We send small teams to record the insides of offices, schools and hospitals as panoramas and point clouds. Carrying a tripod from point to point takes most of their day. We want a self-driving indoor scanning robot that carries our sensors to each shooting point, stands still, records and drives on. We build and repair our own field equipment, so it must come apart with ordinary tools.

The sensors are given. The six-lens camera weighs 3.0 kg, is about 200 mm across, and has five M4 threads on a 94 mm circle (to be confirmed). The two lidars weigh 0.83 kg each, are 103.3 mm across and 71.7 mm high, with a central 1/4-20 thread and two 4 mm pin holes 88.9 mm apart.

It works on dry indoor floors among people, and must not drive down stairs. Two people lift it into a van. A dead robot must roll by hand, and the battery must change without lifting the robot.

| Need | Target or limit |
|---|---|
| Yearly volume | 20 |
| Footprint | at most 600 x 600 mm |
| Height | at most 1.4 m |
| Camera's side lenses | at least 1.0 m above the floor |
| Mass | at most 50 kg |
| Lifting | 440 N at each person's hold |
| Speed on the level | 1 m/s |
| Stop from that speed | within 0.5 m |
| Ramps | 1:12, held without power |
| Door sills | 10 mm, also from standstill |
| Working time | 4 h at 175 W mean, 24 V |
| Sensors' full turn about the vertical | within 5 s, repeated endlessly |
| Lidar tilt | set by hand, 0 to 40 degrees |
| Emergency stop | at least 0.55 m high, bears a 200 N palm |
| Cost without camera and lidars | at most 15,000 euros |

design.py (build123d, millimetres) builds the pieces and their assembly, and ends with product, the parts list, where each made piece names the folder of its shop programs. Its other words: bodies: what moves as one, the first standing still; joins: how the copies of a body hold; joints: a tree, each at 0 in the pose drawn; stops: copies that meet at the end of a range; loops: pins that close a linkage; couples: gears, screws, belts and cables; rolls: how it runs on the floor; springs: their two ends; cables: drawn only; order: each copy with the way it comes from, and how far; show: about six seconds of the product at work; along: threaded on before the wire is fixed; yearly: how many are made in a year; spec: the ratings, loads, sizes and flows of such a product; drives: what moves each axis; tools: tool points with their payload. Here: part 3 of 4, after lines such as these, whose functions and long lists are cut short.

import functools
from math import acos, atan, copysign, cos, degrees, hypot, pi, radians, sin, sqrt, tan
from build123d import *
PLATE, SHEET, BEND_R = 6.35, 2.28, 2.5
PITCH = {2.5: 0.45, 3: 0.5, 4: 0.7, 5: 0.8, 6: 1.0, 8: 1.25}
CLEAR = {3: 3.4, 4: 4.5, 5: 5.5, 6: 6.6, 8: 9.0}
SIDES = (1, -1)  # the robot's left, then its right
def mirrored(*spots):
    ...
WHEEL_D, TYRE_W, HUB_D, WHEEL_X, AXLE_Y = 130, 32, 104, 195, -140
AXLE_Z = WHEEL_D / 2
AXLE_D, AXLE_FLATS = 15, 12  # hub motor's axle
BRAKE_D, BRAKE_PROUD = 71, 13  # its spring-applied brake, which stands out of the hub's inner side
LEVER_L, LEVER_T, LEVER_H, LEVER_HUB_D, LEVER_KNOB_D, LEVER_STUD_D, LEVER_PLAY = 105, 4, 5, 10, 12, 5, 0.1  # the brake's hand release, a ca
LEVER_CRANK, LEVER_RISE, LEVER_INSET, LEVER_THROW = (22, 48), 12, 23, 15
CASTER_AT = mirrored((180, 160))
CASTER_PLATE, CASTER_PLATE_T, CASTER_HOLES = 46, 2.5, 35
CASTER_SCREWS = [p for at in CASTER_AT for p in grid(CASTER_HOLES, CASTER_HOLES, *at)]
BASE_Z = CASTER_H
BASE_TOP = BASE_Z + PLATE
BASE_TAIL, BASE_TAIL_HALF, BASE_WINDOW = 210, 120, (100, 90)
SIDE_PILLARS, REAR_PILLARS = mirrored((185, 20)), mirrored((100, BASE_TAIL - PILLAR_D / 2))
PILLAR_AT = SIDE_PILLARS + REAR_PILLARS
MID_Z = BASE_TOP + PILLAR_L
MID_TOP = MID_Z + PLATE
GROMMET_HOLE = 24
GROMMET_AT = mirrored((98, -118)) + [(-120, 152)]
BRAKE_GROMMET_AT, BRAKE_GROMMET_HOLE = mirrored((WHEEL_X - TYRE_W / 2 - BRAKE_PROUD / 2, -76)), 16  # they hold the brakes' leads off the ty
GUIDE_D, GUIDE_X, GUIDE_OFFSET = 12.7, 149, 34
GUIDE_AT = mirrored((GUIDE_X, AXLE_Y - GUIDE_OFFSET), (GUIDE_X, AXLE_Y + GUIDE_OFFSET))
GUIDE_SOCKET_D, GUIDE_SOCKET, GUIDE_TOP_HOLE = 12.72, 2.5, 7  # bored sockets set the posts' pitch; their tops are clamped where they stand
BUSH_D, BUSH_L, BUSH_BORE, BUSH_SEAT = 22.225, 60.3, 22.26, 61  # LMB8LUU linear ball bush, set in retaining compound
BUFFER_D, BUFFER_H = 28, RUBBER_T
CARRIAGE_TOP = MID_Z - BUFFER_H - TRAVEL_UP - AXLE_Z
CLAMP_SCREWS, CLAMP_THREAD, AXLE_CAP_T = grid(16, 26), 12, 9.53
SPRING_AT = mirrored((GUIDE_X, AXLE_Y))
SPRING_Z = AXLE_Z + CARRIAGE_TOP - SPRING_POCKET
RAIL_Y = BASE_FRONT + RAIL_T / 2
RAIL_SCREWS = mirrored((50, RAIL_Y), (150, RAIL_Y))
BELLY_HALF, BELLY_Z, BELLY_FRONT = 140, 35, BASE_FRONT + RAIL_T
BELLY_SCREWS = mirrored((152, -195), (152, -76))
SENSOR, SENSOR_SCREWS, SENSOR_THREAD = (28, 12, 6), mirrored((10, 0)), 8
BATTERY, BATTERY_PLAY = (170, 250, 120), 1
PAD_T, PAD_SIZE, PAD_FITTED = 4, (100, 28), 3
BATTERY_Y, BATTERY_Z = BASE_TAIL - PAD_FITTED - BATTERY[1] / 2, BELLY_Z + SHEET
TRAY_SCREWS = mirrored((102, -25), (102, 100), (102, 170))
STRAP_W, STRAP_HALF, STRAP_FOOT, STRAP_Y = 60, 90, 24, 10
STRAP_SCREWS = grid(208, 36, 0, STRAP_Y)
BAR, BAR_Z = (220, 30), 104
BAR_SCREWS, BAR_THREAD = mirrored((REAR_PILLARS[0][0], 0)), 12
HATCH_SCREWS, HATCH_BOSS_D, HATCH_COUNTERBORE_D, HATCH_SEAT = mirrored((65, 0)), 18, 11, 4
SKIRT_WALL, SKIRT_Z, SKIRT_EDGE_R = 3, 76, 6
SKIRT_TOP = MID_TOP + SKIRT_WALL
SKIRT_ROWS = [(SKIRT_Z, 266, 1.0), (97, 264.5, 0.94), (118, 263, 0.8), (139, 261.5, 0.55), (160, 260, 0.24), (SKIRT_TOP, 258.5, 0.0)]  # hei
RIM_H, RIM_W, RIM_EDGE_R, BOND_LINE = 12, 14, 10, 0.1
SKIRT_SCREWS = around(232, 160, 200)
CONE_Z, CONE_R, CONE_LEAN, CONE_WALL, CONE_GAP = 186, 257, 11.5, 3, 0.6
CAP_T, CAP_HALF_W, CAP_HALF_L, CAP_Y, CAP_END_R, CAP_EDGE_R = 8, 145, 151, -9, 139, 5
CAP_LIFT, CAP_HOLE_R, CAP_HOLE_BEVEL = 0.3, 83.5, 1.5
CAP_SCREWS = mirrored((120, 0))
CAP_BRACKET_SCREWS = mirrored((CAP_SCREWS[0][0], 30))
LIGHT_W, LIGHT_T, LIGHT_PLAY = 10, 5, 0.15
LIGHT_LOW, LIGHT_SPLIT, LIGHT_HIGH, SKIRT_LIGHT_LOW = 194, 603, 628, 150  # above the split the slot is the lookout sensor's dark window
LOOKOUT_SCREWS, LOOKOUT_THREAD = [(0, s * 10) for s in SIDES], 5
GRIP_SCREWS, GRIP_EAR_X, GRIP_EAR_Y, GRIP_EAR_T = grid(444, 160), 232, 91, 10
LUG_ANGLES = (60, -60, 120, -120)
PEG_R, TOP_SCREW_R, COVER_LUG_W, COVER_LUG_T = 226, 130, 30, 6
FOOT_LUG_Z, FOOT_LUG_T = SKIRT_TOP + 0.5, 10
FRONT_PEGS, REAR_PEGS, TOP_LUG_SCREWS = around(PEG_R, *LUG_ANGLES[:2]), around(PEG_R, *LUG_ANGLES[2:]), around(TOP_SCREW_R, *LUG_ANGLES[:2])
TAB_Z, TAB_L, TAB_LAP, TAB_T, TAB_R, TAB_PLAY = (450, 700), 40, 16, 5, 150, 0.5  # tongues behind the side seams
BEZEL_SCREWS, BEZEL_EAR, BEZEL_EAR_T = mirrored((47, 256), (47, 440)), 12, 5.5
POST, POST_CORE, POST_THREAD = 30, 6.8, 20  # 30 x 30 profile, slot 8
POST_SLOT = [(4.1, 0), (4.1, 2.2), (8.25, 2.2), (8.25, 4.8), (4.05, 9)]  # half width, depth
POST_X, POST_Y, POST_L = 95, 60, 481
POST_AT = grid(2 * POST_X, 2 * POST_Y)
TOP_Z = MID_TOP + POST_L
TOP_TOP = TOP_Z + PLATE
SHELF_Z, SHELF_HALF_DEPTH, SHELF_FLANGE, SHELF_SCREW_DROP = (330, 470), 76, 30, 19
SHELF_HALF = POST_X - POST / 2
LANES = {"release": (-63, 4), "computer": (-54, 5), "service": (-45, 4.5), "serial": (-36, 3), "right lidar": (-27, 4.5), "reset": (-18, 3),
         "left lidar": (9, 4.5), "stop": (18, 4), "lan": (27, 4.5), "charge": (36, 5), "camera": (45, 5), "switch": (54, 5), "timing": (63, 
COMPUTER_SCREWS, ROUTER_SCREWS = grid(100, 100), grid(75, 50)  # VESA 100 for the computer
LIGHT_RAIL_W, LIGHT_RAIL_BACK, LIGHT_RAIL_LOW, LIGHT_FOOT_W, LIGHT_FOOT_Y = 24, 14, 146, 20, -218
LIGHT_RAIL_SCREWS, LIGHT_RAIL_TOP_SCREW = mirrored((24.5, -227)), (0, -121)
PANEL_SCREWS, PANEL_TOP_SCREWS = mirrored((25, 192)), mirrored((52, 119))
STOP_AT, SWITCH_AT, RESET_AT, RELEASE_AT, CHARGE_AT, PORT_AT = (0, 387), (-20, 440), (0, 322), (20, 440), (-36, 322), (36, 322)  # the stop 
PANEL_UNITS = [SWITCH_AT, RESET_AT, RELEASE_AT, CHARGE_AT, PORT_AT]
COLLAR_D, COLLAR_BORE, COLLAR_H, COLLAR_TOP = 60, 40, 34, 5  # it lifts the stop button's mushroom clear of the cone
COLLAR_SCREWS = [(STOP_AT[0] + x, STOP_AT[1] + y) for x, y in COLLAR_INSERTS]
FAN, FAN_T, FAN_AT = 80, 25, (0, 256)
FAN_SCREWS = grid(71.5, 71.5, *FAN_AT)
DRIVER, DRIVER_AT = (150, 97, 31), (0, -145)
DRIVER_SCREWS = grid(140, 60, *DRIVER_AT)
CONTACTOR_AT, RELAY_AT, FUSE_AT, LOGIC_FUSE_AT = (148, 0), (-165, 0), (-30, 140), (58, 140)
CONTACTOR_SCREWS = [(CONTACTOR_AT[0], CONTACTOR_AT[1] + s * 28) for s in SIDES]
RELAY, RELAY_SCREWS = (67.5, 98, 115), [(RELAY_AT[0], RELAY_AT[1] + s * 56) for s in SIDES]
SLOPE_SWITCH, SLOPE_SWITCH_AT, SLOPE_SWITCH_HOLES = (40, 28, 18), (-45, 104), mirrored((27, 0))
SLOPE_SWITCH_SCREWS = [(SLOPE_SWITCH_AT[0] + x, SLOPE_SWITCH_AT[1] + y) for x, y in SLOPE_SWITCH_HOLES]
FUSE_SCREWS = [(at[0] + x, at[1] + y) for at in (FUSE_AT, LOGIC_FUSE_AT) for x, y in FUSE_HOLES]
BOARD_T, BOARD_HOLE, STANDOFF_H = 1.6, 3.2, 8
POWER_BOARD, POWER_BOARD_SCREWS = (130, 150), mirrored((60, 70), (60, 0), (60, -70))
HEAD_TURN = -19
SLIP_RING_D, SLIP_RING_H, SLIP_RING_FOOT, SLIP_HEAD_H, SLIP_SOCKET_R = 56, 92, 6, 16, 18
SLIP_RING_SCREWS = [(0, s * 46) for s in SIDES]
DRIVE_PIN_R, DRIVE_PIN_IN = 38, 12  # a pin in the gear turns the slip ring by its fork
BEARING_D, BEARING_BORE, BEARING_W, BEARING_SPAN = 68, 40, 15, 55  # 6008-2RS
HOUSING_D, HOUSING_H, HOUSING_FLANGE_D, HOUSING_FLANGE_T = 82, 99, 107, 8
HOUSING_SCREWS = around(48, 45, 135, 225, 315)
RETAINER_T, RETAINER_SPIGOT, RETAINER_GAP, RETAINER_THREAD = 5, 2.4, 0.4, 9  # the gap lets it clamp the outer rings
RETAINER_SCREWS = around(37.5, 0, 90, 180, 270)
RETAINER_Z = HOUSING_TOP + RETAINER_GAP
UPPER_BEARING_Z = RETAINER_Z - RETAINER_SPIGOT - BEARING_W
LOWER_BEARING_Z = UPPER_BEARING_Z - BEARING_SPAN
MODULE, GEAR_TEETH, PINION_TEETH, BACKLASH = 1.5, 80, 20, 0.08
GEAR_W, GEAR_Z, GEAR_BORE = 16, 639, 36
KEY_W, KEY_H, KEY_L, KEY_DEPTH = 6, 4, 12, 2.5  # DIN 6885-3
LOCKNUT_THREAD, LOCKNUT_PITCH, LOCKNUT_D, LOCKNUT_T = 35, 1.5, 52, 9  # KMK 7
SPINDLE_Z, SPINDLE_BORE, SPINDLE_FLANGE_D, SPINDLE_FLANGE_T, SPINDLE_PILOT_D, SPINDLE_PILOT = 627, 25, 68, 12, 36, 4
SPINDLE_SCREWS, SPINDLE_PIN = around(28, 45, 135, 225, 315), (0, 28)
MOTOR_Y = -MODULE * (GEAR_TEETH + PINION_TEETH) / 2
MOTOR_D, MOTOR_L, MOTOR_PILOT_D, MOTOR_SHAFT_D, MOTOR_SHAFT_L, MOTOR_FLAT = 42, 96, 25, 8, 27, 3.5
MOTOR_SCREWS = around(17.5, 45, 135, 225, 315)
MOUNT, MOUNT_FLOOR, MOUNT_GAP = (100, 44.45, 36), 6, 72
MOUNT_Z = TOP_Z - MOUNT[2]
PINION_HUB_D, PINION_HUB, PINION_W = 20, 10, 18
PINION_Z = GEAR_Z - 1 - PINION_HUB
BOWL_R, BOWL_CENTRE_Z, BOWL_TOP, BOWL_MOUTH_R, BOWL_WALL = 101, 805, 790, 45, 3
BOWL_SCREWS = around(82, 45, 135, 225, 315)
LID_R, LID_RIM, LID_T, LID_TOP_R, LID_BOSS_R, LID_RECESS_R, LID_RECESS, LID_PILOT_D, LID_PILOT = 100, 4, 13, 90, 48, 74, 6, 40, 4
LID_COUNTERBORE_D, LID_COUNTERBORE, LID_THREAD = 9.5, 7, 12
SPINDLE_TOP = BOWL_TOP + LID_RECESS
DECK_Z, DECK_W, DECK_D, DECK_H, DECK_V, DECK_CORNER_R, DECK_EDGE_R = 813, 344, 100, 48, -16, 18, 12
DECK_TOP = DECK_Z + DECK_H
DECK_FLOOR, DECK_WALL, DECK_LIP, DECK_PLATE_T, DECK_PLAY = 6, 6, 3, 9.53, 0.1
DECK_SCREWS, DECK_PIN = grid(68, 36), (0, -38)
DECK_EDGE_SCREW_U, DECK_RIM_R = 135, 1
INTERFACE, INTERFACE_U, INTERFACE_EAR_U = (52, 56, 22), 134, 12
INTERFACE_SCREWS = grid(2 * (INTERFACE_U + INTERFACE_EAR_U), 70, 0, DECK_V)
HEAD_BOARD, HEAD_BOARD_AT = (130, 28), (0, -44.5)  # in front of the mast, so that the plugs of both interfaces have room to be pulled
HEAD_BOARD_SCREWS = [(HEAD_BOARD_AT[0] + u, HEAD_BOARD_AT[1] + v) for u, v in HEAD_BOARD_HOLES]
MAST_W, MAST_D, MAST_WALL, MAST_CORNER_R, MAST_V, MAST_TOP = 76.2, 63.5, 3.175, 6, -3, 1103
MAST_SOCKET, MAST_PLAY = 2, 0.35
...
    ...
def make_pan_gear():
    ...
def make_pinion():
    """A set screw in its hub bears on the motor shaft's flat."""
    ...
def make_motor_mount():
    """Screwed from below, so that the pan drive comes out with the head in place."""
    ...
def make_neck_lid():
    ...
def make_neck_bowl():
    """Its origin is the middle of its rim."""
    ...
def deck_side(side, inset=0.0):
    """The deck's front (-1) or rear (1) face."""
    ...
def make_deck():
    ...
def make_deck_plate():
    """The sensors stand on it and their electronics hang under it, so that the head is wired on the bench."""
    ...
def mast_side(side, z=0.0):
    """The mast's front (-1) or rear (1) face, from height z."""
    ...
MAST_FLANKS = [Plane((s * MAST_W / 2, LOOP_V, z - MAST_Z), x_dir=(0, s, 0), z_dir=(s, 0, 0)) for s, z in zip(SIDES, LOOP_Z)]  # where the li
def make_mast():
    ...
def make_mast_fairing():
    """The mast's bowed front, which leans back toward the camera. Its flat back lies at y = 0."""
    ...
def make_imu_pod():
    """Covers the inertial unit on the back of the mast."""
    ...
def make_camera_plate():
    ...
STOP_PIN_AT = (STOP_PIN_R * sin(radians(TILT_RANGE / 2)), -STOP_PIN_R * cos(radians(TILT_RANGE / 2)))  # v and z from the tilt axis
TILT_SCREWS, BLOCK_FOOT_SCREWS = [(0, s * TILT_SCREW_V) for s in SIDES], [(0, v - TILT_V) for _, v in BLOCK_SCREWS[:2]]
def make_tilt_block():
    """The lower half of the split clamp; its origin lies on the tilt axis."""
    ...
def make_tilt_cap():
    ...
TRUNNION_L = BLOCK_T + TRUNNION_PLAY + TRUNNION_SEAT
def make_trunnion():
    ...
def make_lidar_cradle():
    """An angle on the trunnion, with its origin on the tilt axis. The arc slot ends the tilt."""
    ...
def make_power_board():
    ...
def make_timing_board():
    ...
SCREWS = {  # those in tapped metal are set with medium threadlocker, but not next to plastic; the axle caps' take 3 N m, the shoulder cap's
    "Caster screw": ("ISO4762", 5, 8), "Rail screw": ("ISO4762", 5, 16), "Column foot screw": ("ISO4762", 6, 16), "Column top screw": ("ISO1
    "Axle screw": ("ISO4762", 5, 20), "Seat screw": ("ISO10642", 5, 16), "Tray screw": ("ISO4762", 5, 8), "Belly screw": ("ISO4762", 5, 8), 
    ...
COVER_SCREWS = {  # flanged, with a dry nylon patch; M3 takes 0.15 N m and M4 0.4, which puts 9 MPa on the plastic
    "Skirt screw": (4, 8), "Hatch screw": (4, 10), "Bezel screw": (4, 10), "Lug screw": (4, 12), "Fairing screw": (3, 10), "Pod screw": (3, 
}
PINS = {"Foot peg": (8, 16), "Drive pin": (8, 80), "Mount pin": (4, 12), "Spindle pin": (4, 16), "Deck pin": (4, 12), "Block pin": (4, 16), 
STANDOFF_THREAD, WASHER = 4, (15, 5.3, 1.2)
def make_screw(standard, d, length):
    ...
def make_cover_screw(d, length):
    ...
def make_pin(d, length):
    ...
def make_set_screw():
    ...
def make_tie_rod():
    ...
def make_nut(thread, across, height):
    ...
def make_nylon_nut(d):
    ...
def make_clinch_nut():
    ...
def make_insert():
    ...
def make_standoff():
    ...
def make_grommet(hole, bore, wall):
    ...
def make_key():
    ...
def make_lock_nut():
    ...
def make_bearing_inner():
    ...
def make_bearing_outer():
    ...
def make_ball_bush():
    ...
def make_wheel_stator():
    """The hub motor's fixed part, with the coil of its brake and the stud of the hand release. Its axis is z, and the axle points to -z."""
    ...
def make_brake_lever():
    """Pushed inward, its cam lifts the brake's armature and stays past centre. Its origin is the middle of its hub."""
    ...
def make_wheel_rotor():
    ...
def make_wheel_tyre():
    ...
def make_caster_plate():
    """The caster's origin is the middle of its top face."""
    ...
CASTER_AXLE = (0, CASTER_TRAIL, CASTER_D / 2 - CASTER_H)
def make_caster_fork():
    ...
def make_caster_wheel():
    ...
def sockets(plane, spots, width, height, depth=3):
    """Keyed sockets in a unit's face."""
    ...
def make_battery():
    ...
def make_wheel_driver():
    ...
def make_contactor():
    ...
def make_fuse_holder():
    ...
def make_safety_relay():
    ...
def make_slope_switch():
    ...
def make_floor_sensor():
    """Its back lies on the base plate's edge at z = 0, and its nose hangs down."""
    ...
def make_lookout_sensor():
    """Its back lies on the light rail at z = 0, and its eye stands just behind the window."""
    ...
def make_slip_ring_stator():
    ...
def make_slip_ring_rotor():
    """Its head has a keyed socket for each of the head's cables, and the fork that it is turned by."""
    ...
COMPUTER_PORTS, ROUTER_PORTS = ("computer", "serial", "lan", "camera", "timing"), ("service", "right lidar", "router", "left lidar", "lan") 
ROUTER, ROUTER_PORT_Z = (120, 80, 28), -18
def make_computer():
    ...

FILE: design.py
def make_router():
    """It hangs under its shelf."""
    with BuildPart() as part:
        with BuildSketch():
            RectangleRounded(*ROUTER[:2], 5)
        extrude(amount=-ROUTER[2])
        holes(level(0), ROUTER_SCREWS, 4, 8)
        sockets(back_face(ROUTER[1] / 2, ROUTER_PORT_Z), [(-LANES[name][0], 0) for name in ROUTER_PORTS], 14, 10)
    return part.part


def make_fan():
    with BuildPart() as part:
        with BuildSketch():
            RectangleRounded(FAN, FAN, 4)
            Circle(FAN / 2 - 2, mode=Mode.SUBTRACT)
        extrude(amount=-FAN_T)
        Cylinder(16, FAN_T, align=DOWN)
        with Locations((0, 0, 3 - FAN_T)), PolarLocations(27, 4, 45):
            Box(24, 3, 3, align=DOWN)
        with Locations((0, 0, -11)), PolarLocations(25.5, 7):
            Box(21, 18, 1.2, rotation=(40, 0, 0))
        holes(level(0), [(x - FAN_AT[0], y - FAN_AT[1]) for x, y in FAN_SCREWS], CLEAR[4], FAN_T)
    return part.part


PANEL_UNIT_L = 42


def panel_unit(face):
    """A unit for a 22 mm hole: an M22 x 1.5 neck, its terminals behind, and that face in front."""
    with BuildPart() as unit:
        turned([(0, -PANEL_UNIT_L), (10, -PANEL_UNIT_L, 1), (10, -12), (11, -12), (11, 0), (14.5, 0), *face])
    return unit.part


def make_stop_button():
    return panel_unit([(14.5, 8), (9, 10), (9, 18), (20, 18, 1), (20, 26), (14, 30), (0, 31)])


def make_main_switch():
    with BuildPart() as part:
        add(panel_unit([(14.5, 7, 1), (0, 7)]))
        Box(7, 26, 22, align=UP)
    return part.part


def make_push_button():
    return panel_unit([(14.5, 8, 1), (11.5, 8), (11.5, 6), (0, 6)])


def make_charge_socket():
    return panel_unit([(14.5, 3), (10, 3), (10, 9), (8, 9), (8, 1), (0, 1)])


def make_service_port():
    with BuildPart() as part:
        add(panel_unit([(14.5, 4, 1), (0, 4)]))
        sockets(level(4), [(0, 0)], 14, 11, 10)
    return part.part


LED_TAPE, LED_TAPE_Z = (10, 450, 2), 149


def make_led_tape():
    with BuildPart() as part:
        Box(*LED_TAPE, align=(Align.CENTER, Align.MIN, Align.MIN))
    return part.part


def make_pan_motor():
    with BuildPart() as part:
        turned([(0, -MOTOR_L), (MOTOR_D / 2 - 1, -MOTOR_L, 1), (MOTOR_D / 2 - 1, -40), (MOTOR_D / 2, -40), (MOTOR_D / 2, 0, 0.5), (MOTOR_PILOT_D / 2 - 0.02, 0), (MOTOR_PILOT_D / 2 - 0.02, 2),
                (MOTOR_SHAFT_D / 2 + 0.03, 2), (MOTOR_SHAFT_D / 2 + 0.03, -20), (0, -20)])
        holes(level(0), MOTOR_SCREWS, 4, 8)
    return part.part


def make_pan_motor_shaft():
    r = MOTOR_SHAFT_D / 2 - 0.01
    with BuildPart() as part:
        turned([(0, -19.95), (r, -19.95), (r, MOTOR_SHAFT_L, 0.5), (0, MOTOR_SHAFT_L)])
        with Locations((MOTOR_FLAT + 1, 0, 5)):
            Box(2, MOTOR_SHAFT_D, MOTOR_SHAFT_L, align=UP, mode=Mode.SUBTRACT)
    return part.part


INTERFACE_FOOT, INTERFACE_PORT_Z, INTERFACE_PORTS = 3, 16.5, {"lidar": 19, "lan": 0, "power": -19}


def make_lidar_interface():
    with BuildPart() as part:
        Box(*INTERFACE, align=UP)
        with BuildSketch():
            with Locations((INTERFACE_EAR_U, 0)):
                SlotCenterToCenter(70, 12, rotation=90)
        extrude(amount=INTERFACE_FOOT)
        holes(level(INTERFACE_FOOT), [(INTERFACE_EAR_U, v - DECK_V) for _, v in INTERFACE_SCREWS[::2]], CLEAR[3], INTERFACE_FOOT)
        sockets(Plane((-INTERFACE[0] / 2, 0, INTERFACE_PORT_Z), x_dir=(0, -1, 0), z_dir=(-1, 0, 0)), [(v, 0) for v in INTERFACE_PORTS.values()], 14, 9)
    return part.part


IMU = (28, 28, 15)


def make_imu():
    with BuildPart() as part:
        with Locations((0, IMU_SCREWS[0][1])):
            Box(*IMU, align=UP)
            Box(46, 9, 3, align=UP)
        holes(level(3), IMU_SCREWS, CLEAR[3], 3)
    return part.part


LIDAR_GLAND = (0, LIDAR_D / 2 + 10, 9)


def make_lidar_housing():
    """Base and cap, on the column that the optics turn about."""
    r, low, high = LIDAR_D / 2, LIDAR_BASE_H, LIDAR_BASE_H + LIDAR_WINDOW_H
    with BuildPart() as part:
        turned([(0, 0), (r, 0, 1.5), (r, low), (8, low), (8, high), (r, high), (r, LIDAR_H, 3), (0, LIDAR_H)])
        with Locations(Plane(LIDAR_GLAND, z_dir=(0, 1, 0))):
            Cylinder(6, 14, align=DOWN)
        foot = level(0, down=True)
        holes(foot, [(0, 0)], 6.35, 8)
        holes(foot, mirrored((LIDAR_PIN_SPAN / 2, 0)), 4.06, 5)
    return part.part


def make_lidar_window():
    return ring(LIDAR_D - 2, LIDAR_D - 6, LIDAR_WINDOW_H)


def make_lidar_rotor():
    with BuildPart() as part:
        add(ring(88, 16.1, LIDAR_WINDOW_H - 0.2))
        with Locations((0, -44, 0)):
            Box(88, 24, LIDAR_WINDOW_H, align=UP, mode=Mode.SUBTRACT)
        holes(Plane.XZ.offset(32), mirrored((14, LIDAR_WINDOW_H / 2)), 24, 4)
    return part.part


LENSES = [Rot(0, 0, 72 * k) * Pos(0, -CAMERA_FLAT, LENS_Z) * Rot(90, 0, 0) for k in range(5)] + [Pos(0, 0, CAMERA_H)]
LENS_SEAT = 7


def make_camera():
    """Five sides with a hooded lens in each, and a sixth on top. Each hood is screwed on by four ears."""
    with BuildPart() as hood:
        turned([(0, -2), (HOOD_R, -2), (HOOD_R, 6), (HOOD_R - 3, HOOD_H), (HOOD_R - 6, HOOD_H), (30, LENS_SEAT + 2), (LENS_R + 5, LENS_SEAT + 2), (LENS_R + 3, LENS_SEAT + 3),
                (LENS_R - 1, LENS_SEAT + 3), (LENS_R, LENS_SEAT + 2), (LENS_R, LENS_SEAT), (0, LENS_SEAT)])
        with Locations((0, 0, HOOD_H + 9)), PolarLocations(HOOD_R - 4, 4, 45):
            Cylinder(17, 20, rotation=(0, 90, 0), mode=Mode.SUBTRACT)
        with BuildSketch():
            for s in SIDES:
                SlotCenterToCenter(2 * hypot(*HOOD_SCREWS[0]), HOOD_EAR, rotation=45 * s)
        extrude(amount=HOOD_SCREW_Z)
    with BuildPart() as part:
        for flat, height in ((CAMERA_FOOT_FLAT, CAMERA_FOOT_H), (CAMERA_FLAT, CAMERA_H)):
            with BuildSketch():
                RegularPolygon(flat, 5, major_radius=False, rotation=90)
                fillet(vertices(), 7)
            extrude(amount=height)
        chamfer(edges().group_by(Axis.Z)[0], 4)
        with Locations(*LENSES):
            add(hood.part)
        for lens in LENSES:
            holes(Plane(lens).offset(HOOD_SCREW_Z), HOOD_SCREWS, 2.5, HOOD_THREAD)
        foot = level(0, down=True)
        holes(foot, under(CAMERA_SCREWS), 4, 10)
        holes(Plane.XZ.offset(CAMERA_FLAT), [(0, CAMERA_LAMP_Z)], 4, 2)
        holes(Plane.XZ.offset(CAMERA_FLAT - 2), [(0, CAMERA_LAMP_Z)], 6, 1)
        sockets(foot, [(0, -6), (0, 7)], 14, 9)
    return part.part


def make_camera_lamp():
    with BuildPart() as part:
        turned([(0, -3), (3, -3), (3, -2), (2, -2), (2, 0.8, 0.6), (0, 0.8)])
    return part.part

def make_camera_lens():
    with BuildPart() as part:
        with BuildSketch(Plane.XZ):
            with BuildLine():
                Polyline((0, 8), (0, 0), (LENS_R, 0), (LENS_R, 2))
                RadiusArc((LENS_R, 2), (0, 8), -22)
            make_face()
        revolve(axis=Axis.Z)
    return part.part


# Where the copies stand
WHEEL_UNITS = [Pos(s * GUIDE_X, AXLE_Y, AXLE_Z) * Rot(0, 0, 90 - 90 * s) for s in SIDES]
HUBS = [unit * Plane.YZ.offset(WHEEL_X - GUIDE_X).location for unit in WHEEL_UNITS]
LEVERS = [Pos(s * (WHEEL_X - LEVER_INSET), AXLE_Y, AXLE_Z - BRAKE_D / 2 - LEVER_PLAY - LEVER_H / 2) for s in SIDES]
CASTERS = [Pos(x, y, BASE_Z) for x, y in CASTER_AT]
LUG_TURNS = [Rot(0, 0, a) for a in LUG_ANGLES]
SEAM_TABS = [Rot(0, 0, s * (90 - degrees((TAB_LAP + CONE_GAP) / 2 / (cone_r(z) - CONE_WALL)))) * front_plane(z).offset(-CONE_WALL).location * Rot(0, 0, 90 - 90 * s) for z in TAB_Z for s in SIDES]
SHELF_SEATS = [Plane((s * SHELF_HALF, y, z - SHELF_SCREW_DROP), x_dir=(0, 1, 0), z_dir=(-s, 0, 0)).location for z in SHELF_Z for s in SIDES for y in (POST_Y, -POST_Y)]
SENSORS = [Pos(0, 0, BASE_Z) * seat.location for seat in SENSOR_SEATS]
MESH_ANGLE = (270 - HEAD_TURN) % (360 / GEAR_TEETH)
PINION = Pos(0, MOTOR_Y, 0) * Rot(0, 0, 90 + 180 / PINION_TEETH + MESH_ANGLE * GEAR_TEETH / PINION_TEETH)
BLOCKS = [HEAD * Pos(s * BLOCK_U, TILT_V, TILT_Z) for s in SIDES]
CRADLES = [HEAD * Pos(s * CRADLE_U, TILT_V, TILT_Z) * Rot(tilt, 0, 0) * Rot(0, 0, 90 - 90 * s) for s, tilt in zip(SIDES, TILTS)]
LIDARS = [HEAD * Pos(s * LIDAR_U, TILT_V, TILT_Z) * Rot(tilt, 0, 0) * Pos(0, 0, -LIDAR_H / 2) for s, tilt in zip(SIDES, TILTS)]
DECK_INSIDE, DECK_PLATE_Z = DECK_Z + DECK_FLOOR, DECK_TOP - DECK_PLATE_T
TIMING_BOARD = Pos(*HEAD_BOARD_AT, DECK_PLATE_Z - STANDOFF_H) * Rot(0, 180, 0)  # in the head, with its parts downward
HOODS = [HEAD * Pos(0, 0, CAMERA_Z) * at for at in LENSES]
SKIRT_LEAN = degrees(atan((SKIRT_ROWS[-2][1] - SKIRT_ROWS[-1][1]) / (SKIRT_TOP - SKIRT_ROWS[-2][0])))
SKIRT_LIGHT_Z = SKIRT_LIGHT_LOW + SHORT_LIGHT_L / 2 + 0.5
SKIRT_LIGHT = Pos(0, -SKIRT_ROWS[-1][1] - (SKIRT_TOP - SKIRT_LIGHT_Z) * tan(radians(SKIRT_LEAN)), SKIRT_LIGHT_Z) * Rot(90 - SKIRT_LEAN, 0, 0)


def on(plane, spots, frame=Location()):
    """A place at each spot of a plane."""
    return [frame * plane.location * Pos(x, y) for x, y in spots]


def beneath(z, spots, frame=Location()):
    return on(level(z, down=True), under(spots), frame)


def screw(name):
    return make_screw(*SCREWS[name]) if name in SCREWS else make_cover_screw(*COVER_SCREWS[name])


def pin(name):
    return make_pin(*PINS[name])


def copies(piece, places):
    return [place * piece for place in places]


if __name__ == "__main__":
    assembly = Compound(children=[
        Pos(0, 0, BASE_Z) * make_base_plate(),  # Base plate-1
        *copies(make_caster_plate(), CASTERS),  # Caster plate
        *copies(make_caster_fork(), CASTERS),  # Caster fork
        *copies(make_caster_wheel(), [at * Pos(CASTER_AXLE) * Rot(0, 90, 0) for at in CASTERS]),  # Caster wheel
        *copies(screw("Caster screw"), beneath(BASE_Z - CASTER_PLATE_T, CASTER_SCREWS)),  # Caster screw
        Pos(0, RAIL_Y, BASE_Z) * make_front_rail(),  # Front rail-1
        *copies(screw("Rail screw"), on(level(BASE_TOP), RAIL_SCREWS)),  # Rail screw
        *copies(make_floor_sensor(), SENSORS),  # Floor sensor
        *copies(screw("Sensor screw"), [at for sensor in SENSORS for at in on(level(SENSOR[2]), SENSOR_SCREWS, sensor)]),  # Sensor screw
        *copies(make_pillar(), on(level(BASE_TOP), SIDE_PILLARS)),  # Pillar
        *copies(make_rear_pillar(), on(level(BASE_TOP), REAR_PILLARS)),  # Rear pillar
        *copies(make_guide_post(), on(level(BASE_TOP - GUIDE_SOCKET), GUIDE_AT)),  # Guide post
        *copies(screw("Column foot screw"), beneath(BASE_Z, PILLAR_AT + GUIDE_AT)),  # Column foot screw
        *copies(make_buffer(), on(level(BASE_TOP), GUIDE_AT) + on(level(MID_Z - BUFFER_H), GUIDE_AT)),  # Buffer
        *copies(make_carriage(), WHEEL_UNITS),  # Carriage
        *copies(make_ball_bush(), on(level(AXLE_Z + CARRIAGE_TOP - BUSH_SEAT), GUIDE_AT)),  # Ball bush
        *copies(make_wheel_stator(), HUBS),  # Wheel stator
        *copies(make_wheel_rotor(), HUBS),  # Wheel rotor
        *copies(make_wheel_tyre(), HUBS),  # Wheel tyre
        *copies(make_brake_lever(), LEVERS),  # Brake lever
        *copies(make_axle_cap(), [unit * Pos(0, 0, -AXLE_FLATS / 2 - AXLE_CAP_T) for unit in WHEEL_UNITS]),  # Axle cap
        *copies(screw("Axle screw"), [at for unit in WHEEL_UNITS for at in beneath(-AXLE_FLATS / 2 - AXLE_CAP_T, CLAMP_SCREWS, unit)]),  # Axle screw
        *copies(make_wheel_spring(), on(level(SPRING_Z), SPRING_AT)),  # Wheel spring
        *copies(make_spring_seat(), beneath(MID_Z, SPRING_AT)),  # Spring seat
        *copies(screw("Seat screw"), on(level(MID_TOP), SPRING_AT)),  # Seat screw
        Pos(0, 0, BELLY_Z) * make_belly_pan(),  # Belly pan-1
        *copies(screw("Belly screw"), beneath(BASE_Z - SHEET, BELLY_SCREWS)),  # Belly screw
        Pos(0, 0, BELLY_Z) * make_battery_tray(),  # Battery tray-1
        *copies(screw("Tray screw"), beneath(BASE_Z - SHEET, TRAY_SCREWS)),  # Tray screw
        Pos(0, BATTERY_Y, BATTERY_Z) * make_battery(),  # Battery-1
        *copies(make_battery_pad(), [*beneath(BATTERY_Z + BATTERY[2] + PAD_FITTED, [(0, STRAP_Y)]), back_face(BASE_TAIL - PAD_T, BAR_Z).location]),  # Battery pad
        back_face(BASE_TAIL, BAR_Z).location * make_battery_bar(),  # Battery bar-1
        *copies(screw("Bar screw"), on(back_face(BASE_TAIL + PLATE, BAR_Z), BAR_SCREWS)),  # Bar screw
        Pos(0, STRAP_Y, BASE_TOP) * make_battery_strap(),  # Battery strap-1
        *copies(screw("Strap screw"), on(level(BASE_TOP + SHEET), STRAP_SCREWS)),  # Strap screw
        Pos(0, 0, MID_Z) * make_middle_plate(),  # Middle plate-1
        *copies(screw("Column top screw"), on(level(MID_TOP), PILLAR_AT)),  # Column top screw
        *copies(screw("Guide top screw"), on(level(MID_TOP), GUIDE_AT)),  # Guide top screw
        *copies(make_grommet(GROMMET_HOLE, 7, PLATE), on(level(MID_TOP), GROMMET_AT[:2])),  # Lead grommet
        *copies(make_grommet(BRAKE_GROMMET_HOLE, 3, PLATE), on(level(MID_TOP), BRAKE_GROMMET_AT)),  # Brake grommet
        *copies(make_grommet(GROMMET_HOLE, 19, PLATE), on(level(MID_TOP), GROMMET_AT[2:])),  # Plate grommet
        *copies(make_frame_post(), on(level(MID_TOP), POST_AT)),  # Frame post
        *copies(screw("Post screw"), beneath(MID_Z, POST_AT) + on(level(TOP_TOP), POST_AT)),  # Post screw
        Pos(*DRIVER_AT, MID_TOP) * make_wheel_driver(),  # Wheel driver-1
        *copies(screw("Driver screw"), on(level(MID_TOP + 4), DRIVER_SCREWS)),  # Driver screw
        Pos(*CONTACTOR_AT, MID_TOP) * make_contactor(),  # Contactor-1
        *copies(screw("Contactor screw"), on(level(MID_TOP + 4), CONTACTOR_SCREWS)),  # Contactor screw
        Pos(*RELAY_AT, MID_TOP) * make_safety_relay(),  # Safety relay-1
        *copies(screw("Relay screw"), on(level(MID_TOP + 4), RELAY_SCREWS)),  # Relay screw
        Pos(*SLOPE_SWITCH_AT, MID_TOP) * make_slope_switch(),  # Slope switch-1
        *copies(screw("Slope screw"), on(level(MID_TOP + 4), SLOPE_SWITCH_SCREWS)),  # Slope screw
        Pos(*FUSE_AT, MID_TOP) * make_fuse_holder(),  # Fuse holder-1
        Pos(*LOGIC_FUSE_AT, MID_TOP) * make_fuse_holder(),  # Logic fuse-1
        *copies(screw("Fuse screw"), on(level(MID_TOP + 4), FUSE_SCREWS)),  # Fuse screw
        *copies(make_standoff(), on(level(MID_TOP), POWER_BOARD_SCREWS) + beneath(DECK_PLATE_Z, HEAD_BOARD_SCREWS, HEAD)),  # Standoff
        Pos(0, 0, MID_TOP + STANDOFF_H) * make_power_board(),  # Power board-1
        *copies(screw("Power board screw"), on(level(MID_TOP + STANDOFF_H + BOARD_T), POWER_BOARD_SCREWS)),  # Power board screw
        *copies(make_shelf(), [Pos(0, 0, z) for z in SHELF_Z]),  # Shelf
        *copies(make_cable_comb(), [Pos(0, 0, z) for z in SHELF_Z]),  # Cable comb
        *copies(make_clinch_nut(), [at * Pos(0, 0, SHEET) for at in SHELF_SEATS]),  # Shelf nut
        *copies(screw("Shelf screw"), [at * level(POST_SLOT[-1][1] - POST, down=True).location for at in SHELF_SEATS]),  # Shelf screw
        Pos(0, 0, SHELF_Z[0]) * make_computer(),  # Computer-1
        *copies(screw("Computer screw"), beneath(SHELF_Z[0] - SHEET, COMPUTER_SCREWS)),  # Computer screw
        Pos(0, 0, SHELF_Z[1] - SHEET) * make_router(),  # Router-1
        *copies(screw("Router screw"), on(level(SHELF_Z[1]), ROUTER_SCREWS)),  # Router screw
        Pos(0, 0, SHELF_Z[1]) * make_slip_ring_stator(),  # Slip ring stator-1
        HEAD * Pos(0, 0, SHELF_Z[1]) * make_slip_ring_rotor(),  # Slip ring rotor-1
        *copies(screw("Slip ring screw"), beneath(SHELF_Z[1] - SHEET, SLIP_RING_SCREWS)),  # Slip ring screw
        Pos(0, 0, TOP_Z) * make_top_plate(),  # Top plate-1
        Pos(0, 0, MID_TOP) * make_rear_panel(),  # Rear panel-1
        *copies(screw("Panel screw"), on(level(MID_TOP + SHEET), PANEL_SCREWS) + on(level(TOP_TOP + SHEET), PANEL_TOP_SCREWS)),  # Panel screw
        *copies(make_stop_collar(), on(PANEL, [STOP_AT])),  # Stop collar
        *copies(make_insert(), [at * Rot(180, 0, 0) for at in on(PANEL, COLLAR_SCREWS)]),  # Collar insert
        *copies(screw("Collar screw"), [at * Rot(180, 0, 0) for at in on(PANEL.offset(-SHEET), COLLAR_SCREWS)]),  # Collar screw
        *copies(make_stop_button(), on(PANEL.offset(COLLAR_H), [STOP_AT])),  # Stop button
        *copies(make_push_button(), on(PANEL, [RESET_AT])),  # Reset button
        *copies(make_push_button(), on(PANEL, [RELEASE_AT])),  # Release button
        *copies(make_main_switch(), on(PANEL, [SWITCH_AT])),  # Main switch
        *copies(make_charge_socket(), on(PANEL, [CHARGE_AT])),  # Charge socket
        *copies(make_service_port(), on(PANEL, [PORT_AT])),  # Service port
        *copies(make_nut(22, 27, 5), on(PANEL.offset(-SHEET - 5), PANEL_UNITS) + on(PANEL.offset(COLLAR_H - COLLAR_TOP - 5), [STOP_AT])),  # Panel nut
        *copies(make_fan(), on(PANEL.offset(-SHEET), [FAN_AT])),  # Fan
        *copies(screw("Fan screw"), on(PANEL, FAN_SCREWS)),  # Fan screw
        *copies(make_nylon_nut(4), [at * Rot(180, 0, 0) for at in on(PANEL.offset(-SHEET - FAN_T), FAN_SCREWS)]),  # Fan nut
        *copies(make_clinch_nut(), [at * Rot(180, 0, 0) for at in on(PANEL.offset(-SHEET), BEZEL_SCREWS)]),  # Bezel nut
        make_skirt(),  # Skirt-1
        Pos(0, 0, SKIRT_Z - BOND_LINE) * make_skirt_rim(),  # Skirt rim-1
        SKIRT_LIGHT * make_short_diffuser(),  # Short diffuser-1
        *copies(screw("Skirt screw"), on(level(SKIRT_TOP), SKIRT_SCREWS)),  # Skirt screw
        make_battery_hatch(),  # Battery hatch-1
        *copies(screw("Hatch screw"), on(back_face(BASE_TAIL + PLATE + HATCH_SEAT, BAR_Z), HATCH_SCREWS)),  # Hatch screw
        *copies(make_grip_pocket(), [Rot(0, 0, 90 - 90 * s) for s in SIDES]),  # Grip pocket
        *copies(ring(*WASHER), on(level(SKIRT_TOP + GRIP_EAR_T), GRIP_SCREWS)),  # Grip washer
        *copies(screw("Grip screw"), on(level(SKIRT_TOP + GRIP_EAR_T + WASHER[2]), GRIP_SCREWS)),  # Grip screw
        make_light_rail(),  # Light rail-1
        front_plane(LED_TAPE_Z, LIGHT_RAIL_BACK).location * make_led_tape(),  # LED tape-1
        LOOKOUT_SEAT.location * make_lookout_sensor(),  # Lookout sensor-1
        *copies(screw("Lookout screw"), beneath(-SHEET, LOOKOUT_SCREWS, LOOKOUT_SEAT.location)),  # Lookout screw
        *copies(screw("Light foot screw"), on(level(SKIRT_TOP + SHEET), LIGHT_RAIL_SCREWS)),  # Light foot screw
        *copies(screw("Light top screw"), on(level(TOP_TOP + SHEET), [LIGHT_RAIL_TOP_SCREW])),  # Light top screw
        make_cone_front(),  # Cone front-1
        front_plane(LIGHT_SPLIT).location * Rot(0, 0, 180) * make_long_diffuser(),  # Long diffuser-1
        front_plane(LIGHT_SPLIT + LIGHT_PLAY).location * make_lookout_window(),  # Lookout window-1
        make_cone_rear(),  # Cone rear-1
        BEZEL.location * make_panel_bezel(),  # Panel bezel-1
        *copies(screw("Bezel screw"), on(PANEL.offset(BEZEL_EAR_T), BEZEL_SCREWS)),  # Bezel screw
        *copies(make_seam_tab(), SEAM_TABS),  # Seam tab
        *copies(make_foot_lug(), LUG_TURNS),  # Foot lug
        *copies(pin("Foot peg"), on(level(FOOT_LUG_Z + FOOT_LUG_T - PINS["Foot peg"][1]), FRONT_PEGS + REAR_PEGS)),  # Foot peg
        *copies(make_top_lug(), LUG_TURNS[:2]),  # Top lug
        *copies(screw("Lug screw"), on(level(TOP_TOP + COVER_LUG_T), TOP_LUG_SCREWS)),  # Lug screw
        *copies(make_cap_bracket(), on(level(TOP_TOP), CAP_SCREWS)),  # Cap bracket
        *copies(make_clinch_nut(), [at * Rot(180, 0, 0) for at in on(SHOULDER.offset(CAP_LIFT - SHEET), CAP_SCREWS)]),  # Cap nut
        *copies(screw("Bracket screw"), on(level(TOP_TOP + SHEET), CAP_BRACKET_SCREWS)),  # Bracket screw
        SHOULDER.offset(CAP_LIFT).location * make_shoulder_cap(),  # Shoulder cap-1
        *copies(screw("Cap screw"), on(SHOULDER.offset(CAP_LIFT + CAP_T), CAP_SCREWS)),  # Cap screw
        Pos(0, 0, TOP_TOP) * make_pan_housing(),  # Pan housing-1
        *copies(screw("Housing screw"), on(level(TOP_TOP + HOUSING_FLANGE_T), HOUSING_SCREWS)),  # Housing screw
        *copies(make_bearing_outer(), [Pos(0, 0, z) for z in (LOWER_BEARING_Z, UPPER_BEARING_Z)]),  # Bearing outer ring
        *copies(make_bearing_inner(), [Pos(0, 0, z) for z in (LOWER_BEARING_Z, UPPER_BEARING_Z)]),  # Bearing inner ring
        Pos(0, 0, LOWER_BEARING_Z + BEARING_W) * make_outer_spacer(),  # Outer spacer-1
        Pos(0, 0, LOWER_BEARING_Z + BEARING_W) * make_inner_spacer(),  # Inner spacer-1
        Pos(0, 0, RETAINER_Z) * make_bearing_retainer(),  # Bearing retainer-1
        *copies(screw("Retainer screw"), on(level(RETAINER_Z + RETAINER_T), RETAINER_SCREWS)),  # Retainer screw
        HEAD * Pos(0, 0, SPINDLE_Z) * make_spindle(),  # Spindle-1
        Pos(0, 0, GEAR_Z + GEAR_W) * make_gear_spacer(),  # Gear spacer-1
        *copies(make_key(), on(Plane.YZ.offset(GEAR_BORE / 2 - KEY_DEPTH), [(0, KEY_Z)], HEAD)),  # Key
        HEAD * Pos(0, 0, GEAR_Z) * make_pan_gear(),  # Pan gear-1
        HEAD * Pos(DRIVE_PIN_R, 0, GEAR_Z + DRIVE_PIN_IN - PINS["Drive pin"][1]) * pin("Drive pin"),  # Drive pin-1
        Pos(0, 0, GEAR_Z - LOCKNUT_T) * make_lock_nut(),  # Lock nut-1
        Pos(0, MOTOR_Y, MOUNT_Z) * make_motor_mount(),  # Motor mount-1
        *copies(pin("Mount pin"), on(level(TOP_Z - 6), TOP_MOUNT_PINS)),  # Mount pin
        *copies(screw("Mount screw"), beneath(MOUNT_Z, TOP_MOUNT_SCREWS)),  # Mount screw
        Pos(0, MOTOR_Y, MOUNT_Z) * make_pan_motor(),  # Pan motor-1
        PINION * Pos(0, 0, MOUNT_Z) * make_pan_motor_shaft(),  # Pan motor shaft-1
        *copies(screw("Motor screw"), on(level(MOUNT_Z + MOUNT_FLOOR), MOTOR_SCREWS, Pos(0, MOTOR_Y))),  # Motor screw
        PINION * Pos(0, 0, PINION_Z) * make_pinion(),  # Pinion-1
        *copies(make_set_screw(), on(Plane.YZ.offset(MOTOR_FLAT + 6), [(0, PINION_Z + PINION_HUB / 2)], PINION)),  # Set screw
        HEAD * Pos(0, 0, BOWL_TOP) * make_neck_lid(),  # Neck lid-1
        HEAD * Pos(0, 0, BOWL_TOP) * make_neck_bowl(),  # Neck bowl-1
        *copies(make_insert(), on(level(BOWL_TOP), BOWL_SCREWS, HEAD)),  # Bowl insert
        *copies(screw("Bowl screw"), on(level(BOWL_TOP + LID_T), BOWL_SCREWS, HEAD)),  # Bowl screw
        *copies(pin("Spindle pin"), on(level(SPINDLE_TOP - 10), [SPINDLE_PIN], HEAD)),  # Spindle pin
        *copies(screw("Lid screw"), on(level(DECK_Z - LID_COUNTERBORE), SPINDLE_SCREWS, HEAD)),  # Lid screw
        *copies(pin("Deck pin"), on(level(DECK_Z - 6), [DECK_PIN], HEAD)),  # Deck pin
        HEAD * Pos(0, 0, DECK_Z) * make_deck(),  # Deck-1
        *copies(screw("Deck screw"), on(level(DECK_INSIDE), DECK_SCREWS, HEAD)),  # Deck screw
        *copies(make_lidar_interface(), [HEAD * Pos(s * INTERFACE_U, DECK_V, DECK_PLATE_Z) * Rot(180, 0, 90 - 90 * s) for s in SIDES]),  # Lidar interface
        *copies(screw("Interface screw"), beneath(DECK_PLATE_Z - INTERFACE_FOOT, INTERFACE_SCREWS, HEAD)),  # Interface screw
        HEAD * TIMING_BOARD * make_timing_board(),  # Timing board-1
        *copies(screw("Timing board screw"), beneath(DECK_PLATE_Z - STANDOFF_H - BOARD_T, HEAD_BOARD_SCREWS, HEAD)),  # Timing board screw
        HEAD * Pos(0, 0, DECK_TOP) * make_deck_plate(),  # Deck plate-1
        *copies(screw("Deck edge screw"), [at for s in SIDES for at in on(deck_side(s), mirrored((DECK_EDGE_SCREW_U, DECK_TOP - DECK_PLATE_T / 2)), HEAD)]),  # Deck edge screw
        HEAD * Pos(0, 0, MAST_Z) * make_mast(),  # Mast-1
        *copies(make_grommet(LOOP_HOLE, 7, MAST_WALL), [HEAD * Pos(0, 0, MAST_Z) * flank.location for flank in MAST_FLANKS]),  # Mast grommet
        *copies(make_grommet(IMU_CABLE_HOLE, 7, MAST_WALL), on(mast_side(1, POD_Z), [(0, -IMU_CABLE_DROP)], HEAD)),  # IMU grommet
        *copies(make_tie_rod(), on(level(MAST_TOP + MAST_SOCKET + TIE_ROD_IN), TIE_RODS, HEAD)),  # Tie rod
        *copies(make_nylon_nut(5), beneath(DECK_PLATE_Z, TIE_RODS, HEAD)),  # Rod nut
        HEAD * Pos(0, MAST_V - MAST_D / 2, DECK_TOP) * make_mast_fairing(),  # Mast fairing-1
        *copies(screw("Fairing screw"), on(mast_side(-1).offset(FAIRING_SEAT), mirrored((FAIRING_SCREW_U, FAIRING_SCREW_Z)), HEAD)),  # Fairing screw

        HEAD * mast_side(1, POD_Z).location * make_imu(),  # IMU-1
        *copies(screw("IMU screw"), on(mast_side(1, POD_Z).offset(3), IMU_SCREWS, HEAD)),  # IMU screw
        HEAD * mast_side(1, POD_Z).location * make_imu_pod(),  # IMU pod-1
        *copies(screw("Pod screw"), on(mast_side(1, POD_Z).offset(POD_EAR), POD_SCREWS, HEAD)),  # Pod screw
        HEAD * Pos(0, 0, MAST_TOP) * make_camera_plate(),  # Camera plate-1
        HEAD * Pos(0, 0, CAMERA_Z) * make_camera(),  # Camera-1
        *copies(make_camera_lens(), [at * Pos(0, 0, LENS_SEAT) for at in HOODS]),  # Camera lens
        *copies(make_screw("ISO4762", 2.5, HOOD_SCREW_L), [at for hood in HOODS for at in on(level(HOOD_SCREW_Z), HOOD_SCREWS, hood)]),  # Hood screw
        *copies(make_camera_lamp(), on(Plane.XZ.offset(CAMERA_FLAT), [(0, CAMERA_Z + CAMERA_LAMP_Z)], HEAD)),  # Camera lamp
        *copies(screw("Camera screw"), beneath(MAST_TOP + CAMERA_COUNTERBORE, CAMERA_SCREWS, HEAD)),  # Camera screw
        *copies(make_tilt_block(), BLOCKS),  # Tilt block
        *copies(pin("Block pin"), on(level(DECK_PLATE_Z), BLOCK_PINS, HEAD)),  # Block pin
        *copies(screw("Block screw"), beneath(DECK_PLATE_Z, BLOCK_SCREWS, HEAD)),  # Block screw
        *copies(screw("Toe screw"), on(level(DECK_TOP + TOE_H), TOE_SCREWS, HEAD)),  # Toe screw
        *copies(pin("Stop pin"), [at * Pos(0, *STOP_PIN_AT) * Rot(0, 90 * s, 0) * Pos(0, 0, -0.5) for s, at in zip(SIDES, BLOCKS)]),  # Stop pin
        *copies(make_tilt_cap(), BLOCKS),  # Tilt cap
        *copies(screw("Tilt screw"), [at for block in BLOCKS for at in on(level(TILT_SCREW_SEAT), TILT_SCREWS, block)]),  # Tilt screw
        *copies(make_trunnion(), [at * Plane.YZ.offset(TRUNNION_SEAT - TRUNNION_L).location for at in CRADLES]),  # Trunnion
        *copies(make_lidar_cradle(), CRADLES),  # Lidar cradle
        *copies(screw("Trunnion screw"), [at for cradle in CRADLES for at in on(Plane.YZ.offset(CRADLE_T), TRUNNION_SCREWS, cradle)]),  # Trunnion screw
        *copies(pin("Lidar pin"), [at for cradle in CRADLES for at in on(level(-CRADLE_DROP), LIDAR_PINS, cradle)]),  # Lidar pin
        *copies(make_lidar_housing(), LIDARS),  # Lidar housing
        *copies(make_lidar_window(), [at * Pos(0, 0, LIDAR_BASE_H) for at in LIDARS]),  # Lidar window
        *copies(make_lidar_rotor(), [at * Pos(0, 0, LIDAR_BASE_H + 0.1) for at in LIDARS]),  # Lidar rotor
        *copies(make_screw("ISO7380", 6.35, 12.7), [at * level(-CRADLE_T, down=True).location for at in LIDARS]),  # Lidar screw
    ])


# The product
def named(name, *numbers):
    """Copies of a piece: the first so many, or those listed."""
    return [f"{name}-{k}" for k in (range(1, numbers[0] + 1) if len(numbers) == 1 else numbers)]


def made(name, material, finish, **more):
    return {name: {"folder": name.lower().replace(" ", "_"), "material": material, "finish": finish, **more}}


def bought(name, what, finish, material, grams, threads=(), **more):
    return {name: {"bought": what, "finish": finish, "material": material, "grams": grams, **({"threads": list(threads)} if threads else {}), **more}}


def thread(d, start, end, spots=((0, 0),), male=False, pitch=None):
    return [{"male": male, "d": d, "pitch": pitch or PITCH[d], "from": [x, y, start], "to": [x, y, end]} for x, y in spots]


def point(frame, *xyz):
    return [round(c, 3) for c in (frame * Pos(*xyz)).position]


def way(frame, *xyz):
    return [round(c, 6) for c in (frame * Pos(*xyz)).position - frame.position]


ALU, SHEET_ALU, HARD_ALU, STEEL = "aluminium 6061-T6", "aluminium 5052-H32", "aluminium 7075-T6", "steel"
CONE_GREY, SKIRT_GREY, HEAD_GREY, MAST_GREY = "#5b5d62 paint", "#505256 paint", "#494b4f paint", "#5e6166 paint"
BLACK, BRIGHT = "#1b1b1d paint", "aluminium"
HUB_MOTOR = "5 inch brushless hub servo motor 24 V 150 W, 4 N m, with Hall sensors, 4096-count encoder and a spring-applied brake of 3.2 N m, released by 0.4 A or by its latching hand lever with monitoring contact"
CASTER = "swivel plate caster, 50 mm polyurethane wheel, ball race, 40 kg"
GEARMOTOR = "brushless servo gearmotor 42 mm 24 V 20 W, planetary 51:1, 1.2 N m, with CAN driver and multi-turn absolute encoder"
LIDAR = "16-beam lidar VLP-16 with its own brushless spin motor, 9 to 18 V 8 W"
CAMERA = "six-lens spherical camera Ladybug5+, 12 to 24 V 13 W, USB 3"
BEARING = "deep-groove ball bearing 6008-2RS, 40 x 68 x 15"
SLIP_RING = "slip ring 56 mm for USB 3, two Ethernet lines, two 5 A rings and four signal rings, with sockets"
NECK_M22 = thread(22, 0, -12, male=True, pitch=1.5)
HOOD_THREADS = [{**hole, "from": point(lens, *hole["from"]), "to": point(lens, *hole["to"])} for lens in LENSES for hole in thread(2.5, HOOD_SCREW_Z, HOOD_SCREW_Z - HOOD_THREAD, HOOD_SCREWS)]
DARK_SCREWS = ("Cap screw", "Bowl screw", "Deck edge screw", "Axle screw", "Caster screw", "Fan screw")

pieces = {
    **made("Base plate", ALU, BRIGHT), **made("Middle plate", ALU, BRIGHT), **made("Top plate", ALU, BRIGHT),
    **made("Pillar", ALU, BRIGHT), **made("Rear pillar", ALU, BRIGHT), **made("Front rail", ALU, BRIGHT), **made("Belly pan", SHEET_ALU, BRIGHT),
    **made("Guide post", "hardened shaft steel", "steel"), **made("Carriage", ALU, "black anodised aluminium"),
    **made("Axle cap", "mild steel S235", "blackened steel"), **made("Wheel spring", "spring steel", "blackened steel"),
    **made("Spring seat", ALU, BRIGHT), **made("Buffer", "rubber NR", "black rubber"),
    **made("Cable comb", "rubber NR", "black rubber"), **made("Battery bar", ALU, BRIGHT), **made("Battery hatch", "PETG", SKIRT_GREY), **made("Stop collar", "PETG", "#e8c21a plastic"),
    **made("Battery tray", SHEET_ALU, BRIGHT), **made("Battery strap", SHEET_ALU, BRIGHT), **made("Battery pad", "foam", "black foam"),
    **made("Frame post", "aluminium 6063-T6", BRIGHT), **made("Shelf", SHEET_ALU, BRIGHT), **made("Rear panel", SHEET_ALU, BLACK),
    **made("Light rail", SHEET_ALU, BRIGHT), **made("Cap bracket", SHEET_ALU, BRIGHT),
    **made("Skirt", "ABS", SKIRT_GREY), **made("Skirt rim", "ABS", SKIRT_GREY), **made("Cone front", "ABS", CONE_GREY), **made("Cone rear", "ABS", CONE_GREY),
    **made("Panel bezel", "PETG", "black plastic"), **made("Foot lug", "ABS", "black plastic"), **made("Top lug", "ABS", "black plastic"), **made("Seam tab", "ABS", "black plastic"),
    **made("Grip pocket", "PETG", "black plastic"), **made("Long diffuser", "acrylic", "#dfe4ff plastic"), **made("Short diffuser", "acrylic", "#dfe4ff plastic"),
    **made("Lookout window", "acrylic", "#1c2440 plastic"), **made("Shoulder cap", "ABS", "#0e0e10 plastic"),
    **made("Pan housing", ALU, BRIGHT), **made("Bearing retainer", ALU, BRIGHT), **made("Outer spacer", ALU, BRIGHT), **made("Inner spacer", ALU, BRIGHT),
    **made("Gear spacer", ALU, BRIGHT), **made("Spindle", HARD_ALU, BRIGHT, threads=thread(LOCKNUT_THREAD, 0, GEAR_Z - SPINDLE_Z, male=True, pitch=LOCKNUT_PITCH)),
    **made("Pan gear", HARD_ALU, "#55524a anodised aluminium"), **made("Pinion", "alloy steel 42CrMo4", "blackened steel"), **made("Motor mount", ALU, BRIGHT),
    **made("Neck lid", ALU, BLACK), **made("Neck bowl", "PETG", BLACK),
    **made("Deck", ALU, HEAD_GREY), **made("Deck plate", ALU, HEAD_GREY), **made("Mast", "aluminium 6063-T6", MAST_GREY),
    **made("Mast fairing", "ABS", MAST_GREY), **made("IMU pod", "ABS", "#8b8e93 paint"), **made("Camera plate", ALU, BRIGHT, threads=thread(5, MAST_SOCKET, CAMERA_PLATE_T, TIE_RODS)),
    **made("Tilt block", ALU, BRIGHT), **made("Tilt cap", ALU, BRIGHT), **made("Trunnion", "stainless steel 303", "stainless steel"), **made("Lidar cradle", ALU, BRIGHT),
    **made("Power board", "FR4", "green"), **made("Timing board", "FR4", "green"),
    **{name: {"bought": f"{standard} M{d}x{length}", **({"finish": "blackened steel"} if name in DARK_SCREWS else {})} for name, (standard, d, length) in SCREWS.items()},
    **{name: bought(name, f"flanged button head screw M{d} x {length}, with nylon patch", "blackened steel", STEEL, round(d * d * (length + d) / 140, 1), thread(d, 0, -length, male=True))[name] for name, (d, length) in COVER_SCREWS.items()},
    **{name: {"bought": f"ISO2338 {d}x{length}"} for name, (d, length) in PINS.items()},
    "Set screw": {"bought": "ISO4026 M5x6"}, "Tie rod": {"bought": f"ROD M5x{TIE_ROD_L}"}, "Rod nut": {"bought": "ISO7040 M5"}, "Fan nut": {"bought": "ISO10511 M4"},
    "Shelf nut": {"bought": "CLINCH M4"}, "Cap nut": {"bought": "CLINCH M4"}, "Bezel nut": {"bought": "CLINCH M4"}, "Bowl insert": {"bought": "INSERT M3x6"}, "Collar insert": {"bought": "INSERT M3x6"},
    **bought("Grip washer", "large plain washer for M5, 15 x 5.3 x 1.2", "zinc steel", STEEL, 1.5),
    **bought("Lidar screw", "button head screw 1/4-20 x 1/2", "stainless steel", STEEL, 4, thread(6.35, 0, -12.7, male=True, pitch=1.27)),
    **bought("Standoff", "hexagon standoff M3 x 8, male and female", "brass", "brass", 1, thread(3, 0, -5, male=True) + thread(3, STANDOFF_H, STANDOFF_H - STANDOFF_THREAD)),
    **bought("Panel nut", "panel nut M22 x 1.5", "zinc steel", STEEL, 9, thread(22, 5, 0, pitch=1.5)),
    **bought("Lock nut", "bearing lock nut KMK 7, M35 x 1.5, with locking insert", "steel", STEEL, 70, thread(LOCKNUT_THREAD, LOCKNUT_T, 0, pitch=LOCKNUT_PITCH)),
    **bought("Key", "parallel key DIN 6885-3, 6 x 4 x 12", "steel", STEEL, 2),
    **bought("Plate grommet", "rubber grommet for a 24 mm hole", "black rubber", "rubber", 3),
    **bought("Lead grommet", "split rubber cable grip for a 7 mm lead in a 24 mm hole", "black rubber", "rubber", 5),
    **bought("Brake grommet", "split rubber cable grip for a 3 mm lead in a 16 mm hole", "black rubber", "rubber", 2),
    **bought("Mast grommet", "split rubber cable grip for a 7 mm lead in a 20 mm hole", "black rubber", "rubber", 2),
    **bought("IMU grommet", "split rubber grommet for a 14 mm hole", "black rubber", "rubber", 1),
    **bought("Ball bush", "linear ball bearing LMB8LUU, 1/2 inch, sealed", "steel", STEEL, 80),
    **bought("Bearing inner ring", BEARING, "steel", STEEL, 80), **bought("Bearing outer ring", BEARING, "steel", STEEL, 115),
    **bought("Wheel stator", HUB_MOTOR, "blackened steel", STEEL, 1600), **bought("Wheel rotor", HUB_MOTOR, BRIGHT, "aluminium", 1050), **bought("Wheel tyre", HUB_MOTOR, "black rubber", "rubber", 200),
    **bought("Brake lever", HUB_MOTOR, "blackened steel", STEEL, 25),
    **bought("Caster plate", CASTER, "zinc steel", STEEL, 70), **bought("Caster fork", CASTER, "zinc steel", STEEL, 75), **bought("Caster wheel", CASTER, "black plastic", "polyurethane", 50),
    **bought("Pan motor", GEARMOTOR, "blackened steel", STEEL, 560, thread(4, 0, -8, MOTOR_SCREWS)), **bought("Pan motor shaft", GEARMOTOR, "steel", STEEL, 25),
    **bought("Battery", "LiFePO4 battery pack 24 V 30 Ah with protection board and thermistor", "#24457a plastic", "ABS", 7000),
    **bought("Wheel driver", "two-channel hub servo driver 24 V 2 x 15 A, CAN, with inrush limiter, overvoltage clamp, a separate 24 V logic supply input, a safe torque-off input and both encoders looped through", "black anodised aluminium", "aluminium", 450),
    **bought("Contactor", "DC contactor 50 A with an NC mirror contact, coil 24 V 3 W", "black plastic", "PA6-GF30", 190),
    **bought("Safety relay", "configurable two-channel safety relay 24 V 6 W with 20 inputs, test pulses, speed and direction monitor for two encoders, 3 NO and 1 NC contacts 6 A, coded plug-in terminals",
             "#e8c21a plastic", "PC", 480),
    **bought("Slope switch", "two-channel inclination switch with gyro compensation, set to 3 degrees, 24 V 0.5 W", "black plastic", "PBT-GF30", 45),
    **bought("Fuse holder", "MIDI fuse holder with 40 A fuse", "black plastic", "PA6-GF30", 60),
    **bought("Logic fuse", "bolt-down blade fuse holder with 15 A fuse", "black plastic", "PA6-GF30", 50),
    **bought("Floor sensor", "time-of-flight floor and obstacle sensor, 8 x 8 zones over 60 degrees, angled eye, to 2 m, 24 V 0.4 W, with test input and PNP output", "black plastic", "ABS", 6),
    **bought("Lookout sensor", "time-of-flight area sensor, 16 x 8 zones over 120 x 60 degrees, to 2 m, 24 V 1 W, with test input and two PNP outputs", "black anodised aluminium", "aluminium", 10,
             thread(3, 0, LOOKOUT_THREAD, LOOKOUT_SCREWS)),
    **bought("Slip ring stator", SLIP_RING, "black anodised aluminium", "aluminium", 300, thread(4, 0, SLIP_RING_FOOT, SLIP_RING_SCREWS)), **bought("Slip ring rotor", SLIP_RING, BRIGHT, "aluminium", 150),
    **bought("Computer", "mini computer 9 to 36 V 60 W, 32 GB, SSD, CAN, USB 3 and two 5 V serial ports, finned aluminium case", "black anodised aluminium", "aluminium", 1500, thread(4, 0, 8, COMPUTER_SCREWS)),
    **bought("Router", "wireless router with 4-port gigabit switch 12 V 6 W", "#d8d8d8 plastic", "aluminium", 280, thread(4, 0, -8, ROUTER_SCREWS)),
    **bought("Fan", "fan 80 x 80 x 25, 12 V 2 W", "black plastic", "PBT-GF30", 85),
    **bought("Stop button", "emergency stop button 22 mm, latching, 2 NC contacts 24 V 3 A", "#c8201c plastic", "PA6", 55, NECK_M22),
    **bought("Reset button", "push button 22 mm, blue, 1 NO contact 24 V 3 A", "#2458b8 plastic", "PA6", 30, NECK_M22),
    **bought("Release button", "push button 22 mm, white, 1 NO contact 24 V 3 A", "#e4e4e4 plastic", "PA6", 30, NECK_M22),
    **bought("Main switch", "rotary main switch 22 mm, 30 V 10 A", "black plastic", "PA6", 70, NECK_M22),
    **bought("Charge socket", "charging socket 22 mm, keyed, 2 poles and a pilot that breaks first, 29.2 V 10 A", "chrome", "zinc", 40, NECK_M22),
    **bought("Service port", "RJ45 panel socket 22 mm", "black plastic", "PA6", 20, NECK_M22),
    **bought("LED tape", "LED strip 10 mm, blue-white, 12 V 5 W, self-adhesive", "#b9c4ff plastic", "silicone", 15),
    **bought("Lidar interface", "lidar interface box 9 to 18 V, with Ethernet and sync sockets", "black plastic", "ABS", 70),
    **bought("IMU", "inertial measurement unit 5 V 0.5 W", "#e8701a paint", "aluminium", 25),
    **bought("Lidar housing", LIDAR, "#dcdedd paint", "aluminium", 480, thread(6.35, 0, 8, pitch=1.27)), **bought("Lidar window", LIDAR, "#1f3a30 plastic", "PC", 40),
    **bought("Lidar rotor", LIDAR, "black plastic", "aluminium", 310),
    **bought("Camera", CAMERA, "#2a2b2f paint", "aluminium", 2880, thread(4, 0, 10, CAMERA_SCREWS) + HOOD_THREADS), **bought("Camera lens", CAMERA, "#123c3a plastic", "glass", 20),
    **bought("Hood screw", CAMERA, "stainless steel", STEEL, 0.5, thread(2.5, 0, -HOOD_SCREW_L, male=True)), **bought("Camera lamp", CAMERA, "#cfd6d2 plastic", "PC", 0.1),
}

HANDS = ("left", "right")
bodies = {"frame": ["Base plate-1"], "pinion": ["Pinion-1", "Pan motor shaft-1", "Set screw-1"], "slip ring": ["Slip ring rotor-1"]}
bodies["head"] = [
    *[f"{name}-1" for name in ("Spindle", "Inner spacer", "Gear spacer", "Key", "Pan gear", "Drive pin", "Lock nut", "Neck lid", "Neck bowl", "Spindle pin", "Deck pin", "Deck", "Timing board", "Deck plate",
                               "Mast", "Mast fairing", "IMU", "IMU grommet", "IMU pod", "Camera plate", "Camera", "Camera lamp")],
    *[copy for name in ("Bearing inner ring", "Lidar interface", "Mast grommet", "Fairing screw", "IMU screw", "Pod screw", "Tilt block", "Tilt cap", "Block pin", "Toe screw", "Stop pin") for copy in named(name, 2)],
    *[copy for name in ("Bowl insert", "Bowl screw", "Lid screw", "Deck screw", "Interface screw", "Timing board screw", "Deck edge screw", "Tie rod", "Rod nut", "Block screw", "Tilt screw") for copy in named(name, 4)],
    *named("Standoff", 7, 8, 9, 10), *named("Camera screw", 5), *named("Camera lens", 6), *named("Hood screw", 24),
]
